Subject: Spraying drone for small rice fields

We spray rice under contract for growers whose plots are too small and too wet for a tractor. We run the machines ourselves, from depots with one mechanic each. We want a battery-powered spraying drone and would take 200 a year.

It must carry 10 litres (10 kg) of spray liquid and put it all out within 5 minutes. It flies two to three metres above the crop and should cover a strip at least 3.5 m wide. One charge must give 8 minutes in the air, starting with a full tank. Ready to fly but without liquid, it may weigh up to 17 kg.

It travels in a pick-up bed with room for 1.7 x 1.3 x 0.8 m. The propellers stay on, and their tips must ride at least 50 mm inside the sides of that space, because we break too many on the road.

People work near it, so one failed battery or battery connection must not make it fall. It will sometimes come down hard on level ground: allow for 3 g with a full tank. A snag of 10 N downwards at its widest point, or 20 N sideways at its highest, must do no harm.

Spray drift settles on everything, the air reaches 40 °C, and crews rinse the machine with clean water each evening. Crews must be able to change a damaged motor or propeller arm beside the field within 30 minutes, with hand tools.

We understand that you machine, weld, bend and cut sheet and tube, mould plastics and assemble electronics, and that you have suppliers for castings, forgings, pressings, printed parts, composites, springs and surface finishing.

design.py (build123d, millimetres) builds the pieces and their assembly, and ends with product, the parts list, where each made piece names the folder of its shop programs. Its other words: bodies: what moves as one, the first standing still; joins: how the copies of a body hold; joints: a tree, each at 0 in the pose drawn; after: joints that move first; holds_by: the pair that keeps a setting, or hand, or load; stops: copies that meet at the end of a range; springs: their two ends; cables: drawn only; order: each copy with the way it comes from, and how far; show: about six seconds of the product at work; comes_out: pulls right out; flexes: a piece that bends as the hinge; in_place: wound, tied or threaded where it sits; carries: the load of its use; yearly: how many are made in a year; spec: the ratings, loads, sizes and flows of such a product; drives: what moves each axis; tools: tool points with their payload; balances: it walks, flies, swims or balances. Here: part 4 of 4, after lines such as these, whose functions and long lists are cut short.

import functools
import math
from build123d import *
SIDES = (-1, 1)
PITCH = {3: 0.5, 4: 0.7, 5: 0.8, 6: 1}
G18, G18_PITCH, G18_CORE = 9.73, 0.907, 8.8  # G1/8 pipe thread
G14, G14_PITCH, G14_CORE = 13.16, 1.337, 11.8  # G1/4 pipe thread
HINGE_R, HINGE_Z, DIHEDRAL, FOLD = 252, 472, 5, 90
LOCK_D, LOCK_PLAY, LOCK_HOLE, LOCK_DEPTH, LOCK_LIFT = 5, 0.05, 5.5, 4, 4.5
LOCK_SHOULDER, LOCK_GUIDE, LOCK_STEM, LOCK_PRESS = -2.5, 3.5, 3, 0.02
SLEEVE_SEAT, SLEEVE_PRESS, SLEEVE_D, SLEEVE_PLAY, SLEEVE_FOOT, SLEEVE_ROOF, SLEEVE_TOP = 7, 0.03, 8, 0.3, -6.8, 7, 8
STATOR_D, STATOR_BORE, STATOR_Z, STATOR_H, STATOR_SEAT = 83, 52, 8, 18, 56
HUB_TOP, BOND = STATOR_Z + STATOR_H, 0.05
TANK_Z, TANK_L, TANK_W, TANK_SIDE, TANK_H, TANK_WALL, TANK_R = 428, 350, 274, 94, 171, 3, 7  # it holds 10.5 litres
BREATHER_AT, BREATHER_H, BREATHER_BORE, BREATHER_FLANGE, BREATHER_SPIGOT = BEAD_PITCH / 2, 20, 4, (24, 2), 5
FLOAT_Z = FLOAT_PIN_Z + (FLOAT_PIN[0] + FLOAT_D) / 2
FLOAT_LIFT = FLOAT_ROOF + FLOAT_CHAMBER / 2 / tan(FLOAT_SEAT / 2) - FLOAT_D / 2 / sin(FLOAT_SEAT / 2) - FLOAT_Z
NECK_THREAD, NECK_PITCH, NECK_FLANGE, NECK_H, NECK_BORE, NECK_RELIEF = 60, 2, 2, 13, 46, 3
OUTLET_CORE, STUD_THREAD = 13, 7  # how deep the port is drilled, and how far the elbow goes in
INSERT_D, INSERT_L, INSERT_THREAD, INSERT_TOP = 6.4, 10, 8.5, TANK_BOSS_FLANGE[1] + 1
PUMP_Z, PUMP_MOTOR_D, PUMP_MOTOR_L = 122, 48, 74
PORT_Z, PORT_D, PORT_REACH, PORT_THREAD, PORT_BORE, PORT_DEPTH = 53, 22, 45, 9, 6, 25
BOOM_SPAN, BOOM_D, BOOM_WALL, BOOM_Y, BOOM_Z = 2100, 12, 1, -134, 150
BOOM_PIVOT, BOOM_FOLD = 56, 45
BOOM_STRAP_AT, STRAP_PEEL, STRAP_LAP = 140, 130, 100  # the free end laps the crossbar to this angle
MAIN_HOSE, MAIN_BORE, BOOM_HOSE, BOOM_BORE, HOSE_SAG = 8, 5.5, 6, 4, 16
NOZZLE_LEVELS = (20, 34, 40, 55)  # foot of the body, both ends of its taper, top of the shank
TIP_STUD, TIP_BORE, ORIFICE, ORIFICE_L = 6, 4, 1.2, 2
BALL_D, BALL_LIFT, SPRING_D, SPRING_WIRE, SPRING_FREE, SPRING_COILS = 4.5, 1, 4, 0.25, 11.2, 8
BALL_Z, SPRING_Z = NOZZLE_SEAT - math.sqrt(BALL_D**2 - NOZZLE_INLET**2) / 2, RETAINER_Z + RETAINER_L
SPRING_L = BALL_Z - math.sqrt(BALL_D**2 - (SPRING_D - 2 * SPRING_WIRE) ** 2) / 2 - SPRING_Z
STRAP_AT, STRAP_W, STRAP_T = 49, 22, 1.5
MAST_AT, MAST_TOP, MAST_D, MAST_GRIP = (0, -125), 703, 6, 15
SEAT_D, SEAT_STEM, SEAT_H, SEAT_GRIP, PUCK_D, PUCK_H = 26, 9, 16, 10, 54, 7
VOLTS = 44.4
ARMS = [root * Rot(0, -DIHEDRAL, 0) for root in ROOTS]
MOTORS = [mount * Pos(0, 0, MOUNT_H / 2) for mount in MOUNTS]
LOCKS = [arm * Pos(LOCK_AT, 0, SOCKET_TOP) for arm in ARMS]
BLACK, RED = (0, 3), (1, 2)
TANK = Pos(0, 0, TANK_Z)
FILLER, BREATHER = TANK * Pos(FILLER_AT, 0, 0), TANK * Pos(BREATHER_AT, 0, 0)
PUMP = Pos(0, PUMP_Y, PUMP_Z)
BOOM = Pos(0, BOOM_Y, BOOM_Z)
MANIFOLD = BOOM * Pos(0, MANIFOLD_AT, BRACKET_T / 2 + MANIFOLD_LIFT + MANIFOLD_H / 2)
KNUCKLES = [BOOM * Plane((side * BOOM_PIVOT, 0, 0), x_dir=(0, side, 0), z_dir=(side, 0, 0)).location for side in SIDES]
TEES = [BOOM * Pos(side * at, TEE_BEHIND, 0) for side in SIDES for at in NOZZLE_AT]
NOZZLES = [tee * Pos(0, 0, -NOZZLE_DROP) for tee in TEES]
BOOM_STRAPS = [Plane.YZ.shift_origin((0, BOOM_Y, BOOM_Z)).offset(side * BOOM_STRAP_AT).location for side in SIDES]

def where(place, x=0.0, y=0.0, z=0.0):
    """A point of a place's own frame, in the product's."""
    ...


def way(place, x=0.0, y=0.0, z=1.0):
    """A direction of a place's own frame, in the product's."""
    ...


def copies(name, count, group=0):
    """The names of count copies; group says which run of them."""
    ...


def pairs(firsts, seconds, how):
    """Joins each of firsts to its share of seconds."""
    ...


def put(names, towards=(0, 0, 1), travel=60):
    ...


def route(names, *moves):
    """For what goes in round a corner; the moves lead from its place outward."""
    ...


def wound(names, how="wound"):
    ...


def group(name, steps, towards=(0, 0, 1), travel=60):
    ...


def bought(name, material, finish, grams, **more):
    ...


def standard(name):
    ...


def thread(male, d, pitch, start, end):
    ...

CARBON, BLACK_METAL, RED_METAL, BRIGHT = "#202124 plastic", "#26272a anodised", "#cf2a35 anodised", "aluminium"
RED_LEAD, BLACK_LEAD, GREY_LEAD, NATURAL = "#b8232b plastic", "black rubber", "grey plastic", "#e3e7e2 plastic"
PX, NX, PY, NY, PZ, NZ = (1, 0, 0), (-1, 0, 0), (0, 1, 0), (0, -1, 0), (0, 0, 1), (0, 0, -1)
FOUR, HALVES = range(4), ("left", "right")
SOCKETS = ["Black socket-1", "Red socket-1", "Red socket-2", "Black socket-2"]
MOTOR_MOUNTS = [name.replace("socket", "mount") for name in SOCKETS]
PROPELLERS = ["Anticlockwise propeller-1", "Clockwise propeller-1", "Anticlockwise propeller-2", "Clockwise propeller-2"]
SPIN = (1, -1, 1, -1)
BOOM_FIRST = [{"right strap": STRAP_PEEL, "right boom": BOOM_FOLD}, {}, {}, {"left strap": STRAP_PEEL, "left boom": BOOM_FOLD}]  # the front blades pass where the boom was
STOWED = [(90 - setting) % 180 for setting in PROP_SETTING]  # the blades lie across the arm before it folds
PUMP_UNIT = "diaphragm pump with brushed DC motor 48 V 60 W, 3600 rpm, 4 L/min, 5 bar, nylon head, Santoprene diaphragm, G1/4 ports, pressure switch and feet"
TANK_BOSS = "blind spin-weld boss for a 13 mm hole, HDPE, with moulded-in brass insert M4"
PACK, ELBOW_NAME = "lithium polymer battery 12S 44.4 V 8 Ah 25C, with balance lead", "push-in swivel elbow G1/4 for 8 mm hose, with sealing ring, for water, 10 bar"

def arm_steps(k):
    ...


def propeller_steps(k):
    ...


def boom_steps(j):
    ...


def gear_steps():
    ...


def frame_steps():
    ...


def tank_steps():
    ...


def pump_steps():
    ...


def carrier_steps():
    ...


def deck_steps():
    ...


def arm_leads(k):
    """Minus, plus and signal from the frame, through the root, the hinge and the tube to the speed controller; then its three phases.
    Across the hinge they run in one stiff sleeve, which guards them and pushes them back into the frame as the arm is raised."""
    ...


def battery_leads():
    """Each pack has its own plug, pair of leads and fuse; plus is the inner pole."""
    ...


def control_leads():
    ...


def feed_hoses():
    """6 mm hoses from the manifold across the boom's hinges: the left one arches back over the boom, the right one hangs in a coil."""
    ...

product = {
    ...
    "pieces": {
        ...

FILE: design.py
        "Main fuse": bought("bolt-down fuse MIDI 100 A 58 V, holes 30 apart", "PA6", "dark grey plastic", 5),
        "Ring lug": bought("ring terminal M5 for 8 AWG, crimped, insulated", "copper", "tin", 3.5),
        "Terminal washer": standard("DIN137 M5"),
        "Grommet": bought("rubber grommet for a 10 mm hole, 10 x 7, 3 mm panel", "rubber EPDM", "black rubber", 0.6),
        "Blind grommet": bought("rubber grommet, blind, for a 10 mm hole, 10 x 7, 3 mm panel", "rubber EPDM", "black rubber", 0.65),
        "Hatch nut": bought("broaching nut M3 for laminate, knurled shank, hole 4.2, stainless", "stainless steel 303", "stainless steel", 0.3, threads=[thread(False, 3, PITCH[3], (0, 0, 1.5), (0, 0, -1.5))]),
        "Phase bush": bought("oval cable bush 18 x 8.5, open", "rubber EPDM", "black rubber", 0.25),
        "Board spacer": bought("round spacer M3 x 5, bore 3.2, outside 6, nylon", "PA6", "white plastic", 0.12),
        "Tray spacer": bought("aluminium round spacer M3 x 5, plain, outside 6", "aluminium", "aluminium", 0.27),
        "Manifold spacer": bought("aluminium round spacer M3 x 7, plain, outside 6", "aluminium", "aluminium", 0.38),
        "Skid pad": bought("EVA foam tape 84 x 4, self-adhesive", "foam", "black rubber", 2, flexible=True),
        "Pad tape": bought("PVC tape 6 mm, two turns", "PVC", "#c0303a plastic", 0.2, flexible=True),
        "Skid plug": bought("ribbed plug for round tube 18 x 1.5", "LDPE", "black plastic", 2),
        "Tank boss": bought(TANK_BOSS, "HDPE", NATURAL, 1.4),
        "Tank insert": bought(TANK_BOSS, "brass", "brass", 1.8, threads=[thread(False, 4, PITCH[4], (0, 0, INSERT_TOP), (0, 0, INSERT_TOP - INSERT_THREAD))]),
        "Vent float": bought("hollow float ball 10 mm, PP", "PP", "white plastic", 0.2),
        "Strainer": bought("thimble strainer for a G1/4 port, 100 mesh", "PP", "white plastic", 1.5),
        "Elbow stud": bought(ELBOW_NAME, "brass", "nickel", 15.6, threads=[thread(True, G14, G14_PITCH, (0, 0, 0), (0, 0, -STUD_THREAD))]),
        "Elbow body": bought(ELBOW_NAME, "pbt", "black plastic", 5.6),
        "Port fitting": bought("push-in fitting G1/4, 8 mm tube, straight, acetal, with sealing ring, for water, 10 bar", "pom", "black plastic", 5,
                               threads=[thread(True, G14, G14_PITCH, (0, 0, 0), (0, 0, -STUD_THREAD))]),
        "Pump motor": bought(PUMP_UNIT, "steel", "black paint", 250),
        "Pump armature": bought(PUMP_UNIT, "steel", "copper", 130),
        "Pump housing": bought(PUMP_UNIT, "PA6-GF30", "black plastic", 55),
        "Pump head": bought(PUMP_UNIT, "PA6-GF30", "#a9ada3 plastic", 95,
                            threads=[thread(False, G14, G14_PITCH, (side * PORT_REACH, 0, PORT_Z), (side * (PORT_REACH - PORT_THREAD), 0, PORT_Z)) for side in SIDES]),
        "Pressure switch": bought(PUMP_UNIT, "PA6", "black plastic", 25),
        "Pump spacer": bought("aluminium round spacer M4 x 6, plain, outside 8", "aluminium", BLACK_METAL, 0.58),
        "Nozzle tip": bought("hollow-cone spray nozzle G1/8, 80 degrees, 0.39 L/min at 2.4 bar, acetal, with sealing ring", "pom", "black plastic", 4,
                             threads=[thread(True, G18, G18_PITCH, (0, 0, NOZZLE_LEVELS[0]), (0, 0, NOZZLE_LEVELS[0] + TIP_STUD))]),
        "Nozzle ball": bought("valve ball 4.5 mm, FKM", "rubber FKM", "black rubber", 0.09),
        "Manifold": bought("push-in Y fitting, 8 mm to two 6 mm tubes, 10 bar", "pbt", "black plastic", 11),
        "Tee": bought("push-in tee, 6 mm tube, 10 bar", "pbt", "black plastic", 6),
        "Blanking plug": bought("push-in blanking plug, 6 mm", "pom", "black plastic", 1.5),
        "Cable tie": bought("cable tie 2.5 x 100, nylon, 80 N", "pa66", "natural white nylon", 0.3, flexible=True),
        "Lead tie": bought("cable tie 2.5 x 100, nylon, 80 N", "pa66", "natural white nylon", 0.3, flexible=True),
        "Mast tie": bought("cable tie 2.5 x 100, nylon, 80 N", "pa66", "black plastic", 0.3, flexible=True),
        "Suction hose": bought("polyurethane hose 8 x 5.5, clear", "TPU", "#e8ecec plastic", 12, tube=MAIN_HOSE),
        "Delivery hose": bought("polyurethane hose 8 x 5.5, clear", "TPU", "#e8ecec plastic", 13, tube=MAIN_HOSE),
        "Boom hose": bought("polyurethane hose 6 x 4, black", "TPU", "black rubber", 7, tube=BOOM_HOSE),
        "Friction washer": bought("shim washer M4, 4.3 x 12 x 1 (picked from 0.8 to 1.2), brass", "brass", "brass", 0.85),
        "Hinge nut": standard("ISO7040 M6"),
        "Mast dowel": standard("ISO2338 2x6"),
        "Float pin": standard("ISO2338 2x16"),
        "Mount bolt": standard("ISO4762 M3x40"),
        "Cross bolt": standard("ISO4762 M3x40"),
        "Socket screw": standard("ISO4762 M4x20"),
        **{name: standard("ISO7380 " + size) for size, names in {
            "M3x8": ["Cover screw", "Motor screw", "Seat screw", "Hatch screw"], "M3x10": ["Lower standoff screw", "Upper standoff screw"], "M3x12": ["Battery socket screw"], "M3x14": ["Board screw"],
            "M3x16": ["Tray screw", "Clamp screw"], "M3x20": ["Propeller screw"], "M3x30": ["Mount screw", "Manifold screw"], "M4x8": ["Lower root screw", "Upper root screw"],
            "M4x10": ["Mast screw"], "M4x14": ["Bracket screw"], "M4x16": ["Foot screw"], "M4x20": ["Knuckle bolt"], "M4x35": ["Tank screw"], "M5x8": ["Terminal screw"],
            "M5x10": ["Shaft screw"]}.items() for name in names},
        **{name: standard("ISO10511 M3") for name in ("Cross nut", "Mount nut", "Board nut", "Battery socket nut", "Manifold nut")},
        **{name: standard("ISO10511 M4") for name in ("Foot nut", "Bracket nut", "Knuckle nut")},
    },
    "bodies": {
        "frame": ["Lower plate-1"],
        **{f"arm {k + 1}": [SOCKETS[k], MOTOR_MOUNTS[k], *[copy for name, count in {
            "Hinge pin": 1, "Disc spring": 2, "Hinge nut": 1, "Lock sleeve": 1, "Lock spring": 1, "Arm tube": 1, "Socket screw": 2, "Cross bolt": 1, "Cross nut": 1, "Mount screw": 2, "Mount bolt": 1,
            "Mount nut": 1, "Lens": 1, "Phase bush": 1, "Mount cover": 1, "Cover screw": 4, "Speed controller": 1, "Phase plug": 3, "Motor base": 1, "Motor screw": 4, "Stator core": 1,
            "Stator winding": 1, "Motor bearing outer ring": 2, "Wave washer": 1, "Bearing circlip": 1}.items() for copy in copies(name, count, k)]] for k in FOUR},
        **{f"rotor {k + 1}": [PROPELLERS[k], *[copy for name, count in {
            "Motor shaft": 1, "Motor bearing inner ring": 2, "Bearing spacer": 1, "Shaft washer": 1, "Shaft screw": 1, "Motor bell": 1, "Flux ring": 1, "Magnet ring": 1, "Propeller plate": 1,
            "Propeller screw": 4}.items() for copy in copies(name, count, k)]] for k in FOUR},
        **{f"lock {k + 1}": [f"Lock pin-{k + 1}", f"Lock knob-{k + 1}"] for k in FOUR},
        **{f"{half} boom": [copy for name, count in {
            "Boom knuckle": 1, "Knuckle bolt": 1, "Knuckle nut": 1, "Friction washer": 2, "Boom tube": 1, "Tee": 3, "Cable tie": 6, "Boom hose": 2, "Blanking plug": 1, "Nozzle body": 3,
            "Nozzle tip": 3, "Valve retainer": 3, "Nozzle spring": 3}.items() for copy in copies(name, count, j)] for j, half in enumerate(HALVES)},
        **{f"ball {m + 1}": [f"Nozzle ball-{m + 1}"] for m in range(len(NOZZLES))},
        **{f"{half} strap": [f"Boom strap end-{j + 1}"] for j, half in enumerate(HALVES)},
        "pump shaft": ["Pump armature-1"],
        "float": ["Vent float-1"],
        "cap": ["Filler cap-1", "Cap gasket-1"],
    },
    # Every screw in metal that has no lock nut or spring washer is set with medium threadlocker; only those of the rotors are listed as glued
    "joins": [
        *pairs(copies("Shaft screw", 4), copies("Motor shaft", 4), "glue"),
        *pairs(copies("Propeller screw", 16), copies("Motor bell", 4), "glue"),
        *pairs(copies("Hatch nut", 8), ["Upper plate-1"], "press"),
        ["Hatch gasket-1", "Hatch cover-1", "glue"],
        *pairs(copies("Lock sleeve", 4), SOCKETS, "press"),
        *pairs(copies("Lock knob", 4), copies("Lock pin", 4), "press"),
        *pairs(copies("Hinge bush", 8), copies("Arm root", 4), "press"),  # sold oversize, drawn as fitted
        *pairs(copies("Arm tube", 4), SOCKETS, "clamp"),
        *pairs(copies("Arm tube", 4), MOTOR_MOUNTS, "clamp"),
        *pairs(copies("Lens", 4), MOTOR_MOUNTS, "glue"),
        *pairs(copies("Phase bush", 4), MOTOR_MOUNTS, "press"),
        *pairs(copies("Speed controller", 4), copies("Mount cover", 4), "glue"),  # heat-conducting adhesive
        *pairs(copies("Stator core", 4), copies("Motor base", 4), "glue"),
        *pairs(copies("Motor bearing outer ring", 8)[1::2], copies("Motor base", 4), "glue"),  # the upper ones, against the lip, with retaining compound; the lower ones slide on their wave washers
        *pairs(copies("Motor bearing inner ring", 8), copies("Motor shaft", 4), "press"),  # the shaft is ground to k5, and drawn at its nominal size
        *pairs(copies("Motor shaft", 4), copies("Motor bell", 4), "press"),
        *pairs(copies("Flux ring", 4), copies("Motor bell", 4), "glue"),
        *pairs(copies("Magnet ring", 4), copies("Flux ring", 4), "glue"),
        *[[hoop, skid, "weld"] for hoop in copies("Leg hoop", 2) for skid in copies("Skid", 2)],  # TIG
        *pairs(copies("Crossbar", 2), copies("Leg hoop", 2), "weld"),
        *pairs(copies("Skid plug", 2), copies("Skid", 2), "press"),
        *pairs(copies("Skid pad", 6), copies("Skid", 2), "glue"),
        *pairs(copies("Pad tape", 12), copies("Skid pad", 6), "glue"),
        *[[f"Clamp {half}-{k + 1}", tube, "clamp"] for half in ("seat", "cap") for k, tube in enumerate(4 * ["Leg hoop-1"] + 4 * ["Leg hoop-2"] + 2 * ["Crossbar-1"])],
        *pairs(["Filler neck-1", "Tank outlet-1", "Tank breather-1", *copies("Tank boss", 8)], ["Tank-1"], "weld"),  # spin welds
        ["Float pin-1", "Tank breather-1", "press"],
        ["Cap gasket-1", "Filler cap-1", "snap"],
        *pairs(copies("Valve retainer", 6), copies("Nozzle body", 6), "press"),
        *pairs(copies("Boom tube", 2), copies("Boom knuckle", 2), "glue"),
        *pairs(copies("Cable tie", 12), copies("Boom tube", 2), "tie"),
        *pairs(copies("Cable tie", 12), copies("Tee", 6), "tie"),
        *pairs(copies("Lead tie", 3), ["Leg hoop-2", "Leg hoop-2", "Crossbar-1"], "tie"),
        *pairs(copies("Mast tie", 2), ["Mast rod-1"], "tie"),
        *pairs(copies("Boom strap", 2), ["Crossbar-1"], "tie"),
        *pairs(copies("Blade strap", 4), ["Crossbar-2"], "tie"),
        # Hoses, plugs and nozzle stems are gripped by the fittings' collets and sealed by their rings
        *[["Suction hose-1", fitting, "press"] for fitting in ("Elbow body-1", "Port fitting-2")],
        *[["Delivery hose-1", fitting, "press"] for fitting in ("Port fitting-1", "Manifold-1")],
        *[[hose, f"Tee-{first + step}", "press"] for hose, first in zip(copies("Boom hose", 4), (1, 2, 4, 5)) for step in (0, 1)],
        *pairs(copies("Blanking plug", 2), ["Tee-3", "Tee-6"], "press"),
        *pairs(copies("Nozzle body", 6), copies("Tee", 6), "press"),
        *pairs(copies("Power socket", 4) + copies("Board terminal", 6), ["Power board-1"], "solder"),
        *pairs(copies("Power plug", 4) + copies("Battery plug", 2), copies("Power socket", 4) + copies("Battery socket", 2), "press"),  # their sprung contacts hold them
        *pairs(copies("Phase plug", 12), copies("Speed controller", 4), "press"),
        *pairs(["Controller pad-1", "Receiver-1", "Power module-1"], ["Lower plate-1"], "glue"),
        ["Flight controller-1", "Controller pad-1", "glue"],
        ["Status lamp-1", "Upper plate-1", "glue"],
        *pairs(["Battery tray-1", "Battery block-1"], ["Battery pad-1"], "glue"),
        ["Antenna-1", "Antenna seat-1", "glue"],
        *[[strap, held, "tie"] for strap in copies("Strap", 2) for held in (*copies("Battery sleeve", 2), "Battery tray-1")],  # drawn tight and closed by hook and loop
        *pairs(copies("Strap buckle", 2), copies("Strap", 2), "sew"),
        *pairs(["Mast foot-1", "Antenna seat-1"], ["Mast rod-1"], "glue"),
        ["Mast dowel-1", "Mast foot-1", "press"],
    ],

    "joints": [
        *[{"name": f"fold {k + 1}", "type": "hinge", "on": "frame", "moves": f"arm {k + 1}", "at": where(ARMS[k]), "axis": way(ARMS[k], 0, 1, 0), "range": [0, FOLD],
           "after": {f"lock {k + 1}": LOCK_LIFT, f"rotor {k + 1}": STOWED[k], **BOOM_FIRST[k]}, "holds_by": [f"Lock pin-{k + 1}", f"Arm root-{k + 1}"]} for k in FOUR],
        *[{"name": f"lock {k + 1}", "type": "slide", "on": f"arm {k + 1}", "moves": f"lock {k + 1}", "at": where(LOCKS[k]), "axis": way(LOCKS[k]), "range": [0, LOCK_LIFT]} for k in FOUR],
        *[{"name": f"rotor {k + 1}", "type": "hinge", "on": f"arm {k + 1}", "moves": f"rotor {k + 1}", "at": where(MOTORS[k], z=STATOR_Z + STATOR_H / 2), "axis": way(MOTORS[k])} for k in FOUR],
        {"name": "pump", "type": "hinge", "on": "frame", "moves": "pump shaft", "at": where(PUMP, z=-PUMP_MOTOR_L / 2), "axis": PZ},
        {"name": "vent", "type": "slide", "on": "frame", "moves": "float", "at": where(BREATHER, z=FLOAT_Z), "axis": PZ, "range": [0, FLOAT_LIFT], "holds_by": "load"},
        *[{"name": f"{half} boom", "type": "hinge", "on": "frame", "moves": f"{half} boom", "at": where(KNUCKLES[j]), "axis": (0, 0, SIDES[j]), "range": [0, BOOM_FOLD],
           "after": {f"{half} strap": STRAP_PEEL}, "holds_by": [f"Friction washer-{2 * j + 1}", "Boom bracket-1"]} for j, half in enumerate(HALVES)],
        *[{"name": f"{half} strap", "type": "hinge", "on": "frame", "moves": f"{half} strap", "at": where(BOOM_STRAPS[j], 0, -BOOM_D / 2 - STRAP_T), "axis": NX, "range": [0, STRAP_PEEL],
           "flexes": f"Boom strap end-{j + 1}", "holds_by": [f"Boom strap end-{j + 1}", f"Boom strap-{j + 1}"]} for j, half in enumerate(HALVES)],
        *[{"name": f"valve {m + 1}", "type": "slide", "on": f"{HALVES[m // 3]} boom", "moves": f"ball {m + 1}", "at": where(nozzle, z=BALL_Z), "axis": NZ, "range": [0, BALL_LIFT], "holds_by": "load"}
          for m, nozzle in enumerate(NOZZLES)],
        {"name": "cap", "type": "screw", "on": "frame", "moves": "cap", "at": where(FILLER, z=NECK_H), "axis": PZ, "pitch": NECK_PITCH, "range": [0, 1800], "comes_out": True},
    ],
    "stops": [
        *[{"joint": f"fold {k + 1}", "at": at, "between": [SOCKETS[k], f"Arm root-{k + 1}"]} for k in FOUR for at in (0, FOLD)],
        *[{"joint": f"{half} boom", "at": at, "between": [f"Boom knuckle-{j + 1}", "Boom bracket-1"]} for j, half in enumerate(HALVES) for at in (0, BOOM_FOLD)],
        *[{"joint": f"lock {k + 1}", "at": at, "between": [f"Lock {part}-{k + 1}", f"Lock sleeve-{k + 1}"]} for k in FOUR for at, part in ((0, "knob"), (LOCK_LIFT, "pin"))],
        *[{"joint": "vent", "at": at, "between": ["Vent float-1", seat]} for at, seat in ((0, "Float pin-1"), (FLOAT_LIFT, "Tank breather-1"))],
    ],
    "springs": [
        *[{"copy": f"Nozzle spring-{m + 1}", "from": [f"{HALVES[m // 3]} boom", where(nozzle, z=SPRING_Z)], "to": [f"ball {m + 1}", where(nozzle, z=SPRING_Z + SPRING_L)]} for m, nozzle in enumerate(NOZZLES)],
        *[{"copy": f"Lock spring-{k + 1}", "from": [f"lock {k + 1}", where(LOCKS[k], z=LOCK_SHOULDER)], "to": [f"arm {k + 1}", where(LOCKS[k], z=SLEEVE_ROOF)]} for k in FOUR],
    ],
    "drives": [
        *[{"joint": f"rotor {k + 1}", "by": [f"Stator core-{k + 1}", f"Magnet ring-{k + 1}"], "rated": 2.5, "peak": 4.6, "speed": 27000} for k in FOUR],
        {"joint": "pump", "by": ["Pump motor-1", "Pump armature-1"], "rated": 0.12, "peak": 0.4, "speed": 21600},
    ],
    "tools": [{"on": "Tank-1", "at": where(TANK, z=-65), "payload_kg": 10}],
    "carries": [{"on": ["Tank-1"], "newtons": 100}],
    # Rails
    #   44.4 V (50.4 V full), 75 A in hover and 232 A in a burst of full throttle: two 12S packs in parallel, plugged in equally charged. The plugs are the isolator.
    #     Each pack has its own XT90-S plug, 8 AWG pair and 100 A fuse, and gives 38 A in hover and 116 A at most; either one alone carries the hover.
    #     The packs have no cut-off, which would drop the craft: the flight controller reads their voltage and lands.
    #   44.4 V for the pump, 1.5 A and 4 A at its peak torque: its own 5 A fuse and plug on the power board.
    #   5 V 3 A: a power module for up to 100 V, on its own 2 A fuse and plug, for flight controller, receiver, antenna and lamp.
    # Loads
    #   Rotors 1 to 4, 58 A at most: an 80 A speed controller in each mount; 12 AWG pair from an XT60 socket and a signal lead from the flight controller, through root, hinge and tube;
    #     three 12 AWG phase leads on bullet plugs, long enough to be pulled with the cover lowered.
    #   Pump: the pump board's decoder takes the flight controller's servo pulses through an optocoupler, and sets the duty of a 100 V transistor;
    #     twin lead down the right rear leg to the pressure switch, and on to the motor.
    #   Antenna with compass, status lamp, receiver: one lead each to the flight controller. The receiver carries the command that disarms all motors, sent by a guarded switch on the hand transmitter; the craft has no brake, encoder or stop button.
    "cables": [*[lead for k in FOUR for lead in arm_leads(k)], *battery_leads(), *control_leads(), *feed_hoses()],
    "order": [
        *gear_steps(),
        *group("lower frame", frame_steps()), put(copies("Clamp cap", 8), NZ, 500), put(copies("Clamp screw", 16), NZ, 500),
        put(copies("Side panel", 4), PZ, 80), *group("deck", deck_steps()), put(copies("Upper root screw", 16)), put(copies("Upper standoff screw", 8)),
        put(copies("Terminal screw", 6), PZ, 80),
        {"group": "tank", "steps": tank_steps()}, route(["@tank"], (0, 0, -310), (-50, 0, 0), (0, 0, -200)), put(copies("Tank screw", 8), PZ, 120),
        *[step for k in FOUR for step in arm_steps(k)],
        put(copies("Blind grommet", 10)), *group("hatch", [put("Hatch cover-1"), put("Hatch gasket-1", NZ)]), put(copies("Hatch screw", 8)),
        put("Strainer-1", NZ, 300), put(["Elbow stud-1", "Elbow body-1"], NZ, 300),
        *group("carrier", carrier_steps(), NY, 200), route(copies("Clamp cap", 2, 4), (0, 60, 0), (0, 0, -200)), route(copies("Clamp screw", 4, 4), (0, 60, 0), (0, 0, -200)),
        *[route([name], (0, 60, 0), (0, 0, -200)) for name in ("Manifold spacer-1", "Manifold-1")], put("Manifold screw-1", NZ, 200), route(["Manifold nut-1"], (0, 0, 10), (0, 60, 0), (0, 0, -200)),
        put(copies("Pump spacer", 4), NY), *group("pump", pump_steps(), NY, 100), put(copies("Foot screw", 4), NY), put(copies("Foot nut", 4), PY),
        *boom_steps(0), *boom_steps(1),
        *[{"put": [f"Boom strap-{n}", f"Boom strap end-{n}"], "in_place": "wound"} for n in (1, 2)],
        *wound(copies("Blade strap", 4)),
        *wound(["Suction hose-1", "Delivery hose-1"], "threaded"),  # hoses are bent by hand and pushed home at both ends
        *wound(copies("Lead tie", 3) + copies("Mast tie", 2), "tied"),
        *group("cap", [put("Filler cap-1"), put("Cap gasket-1", NZ)], PZ, 30),
        put(copies("Tray spacer", 4)), put("Battery tray-1"), put(copies("Tray screw", 4)), put("Battery pad-1"), put("Battery block-1"),
        *[put([f"Battery cells-{n}", f"Battery sleeve-{n}"]) for n in (1, 2)],
        *wound(copies("Strap", 2), "threaded"), put(copies("Strap buckle", 2), PZ, 200),
        put(copies("Balance plug", 2)), put(copies("Battery plug", 2)),
        *[step for k in FOUR for step in propeller_steps(k)],
    ],
    "show": [
        {"move": {f"rotor {k + 1}": SPIN[k] * 720 for k in FOUR}, "seconds": 1},
        {"move": {**{f"rotor {k + 1}": SPIN[k] * 2880 for k in FOUR}, "pump": 1440, **{f"valve {m + 1}": BALL_LIFT for m in range(len(NOZZLES))}}, "seconds": 2, "steady": True},
        {"move": {**{f"rotor {k + 1}": SPIN[k] * 3240 + STOWED[k] for k in FOUR}, **{f"valve {m + 1}": 0 for m in range(len(NOZZLES))}, **{f"lock {k + 1}": LOCK_LIFT for k in FOUR}}, "seconds": 1},
        {"move": {**{f"fold {k + 1}": FOLD for k in RED}, **{f"{half} strap": STRAP_PEEL for half in HALVES}}, "seconds": 0.8},
        {"move": {f"{half} boom": BOOM_FOLD for half in HALVES}, "seconds": 0.6},
        {"move": {f"fold {k + 1}": FOLD for k in BLACK}, "seconds": 0.8},
    ],
    "spec": {
        "size": [BOOM_SPAN, None, MAST_TOP],
        "grams": 14400,
        "volts": VOLTS,
        "loads": [
            {"on": "Tank-1", "newtons": 300, "way": NZ, "at": where(TANK, z=-TANK_H)},  # a hard landing with a full tank
            {"on": "Boom tube-2", "newtons": 10, "way": NZ, "at": where(BOOM, BOOM_SPAN / 2)},
            {"on": "Antenna seat-1", "newtons": 20, "way": PY, "at": (*MAST_AT, MAST_TOP - PUCK_H)},
            *[{"on": f"Motor base-{k + 1}", "newtons": 130, "way": way(MOTORS[k]), "at": where(MOTORS[k], z=HUB_TOP)} for k in FOUR],  # full thrust
            {"in": "Tank-1", "bar": 0.02},  # it is vented
            {"in": "Filler cap-1", "bar": 0.02},
            {"in": "Pump head-1", "bar": 5},
        ],
        "flows": [
            {"of": "air", "bar": 0.02, "in": where(BREATHER, z=BREATHER_H - 1), "out": where(BREATHER, z=-BREATHER_SPIGOT - 2), "open": {"vent": 0}, "shut": {"vent": FLOAT_LIFT}, "bore": 3},
            {"of": "water", "bar": 0.02, "in": where(TANK, z=-65), "out": where(PUMP, PORT_REACH - 2 * PORT_THREAD, 0, PORT_Z), "bore": 4},
            {"of": "water", "bar": 5, "in": where(PUMP, 2 * PORT_THREAD - PORT_REACH, 0, PORT_Z), "out": where(MANIFOLD, 2), "bore": 4},
            {"of": "water", "bar": 3, "in": where(TEES[2]), "out": where(NOZZLES[2], z=ORIFICE_L / 2), "open": {"valve 3": BALL_LIFT}, "shut": {"valve 3": 0}},
        ],
    },
}
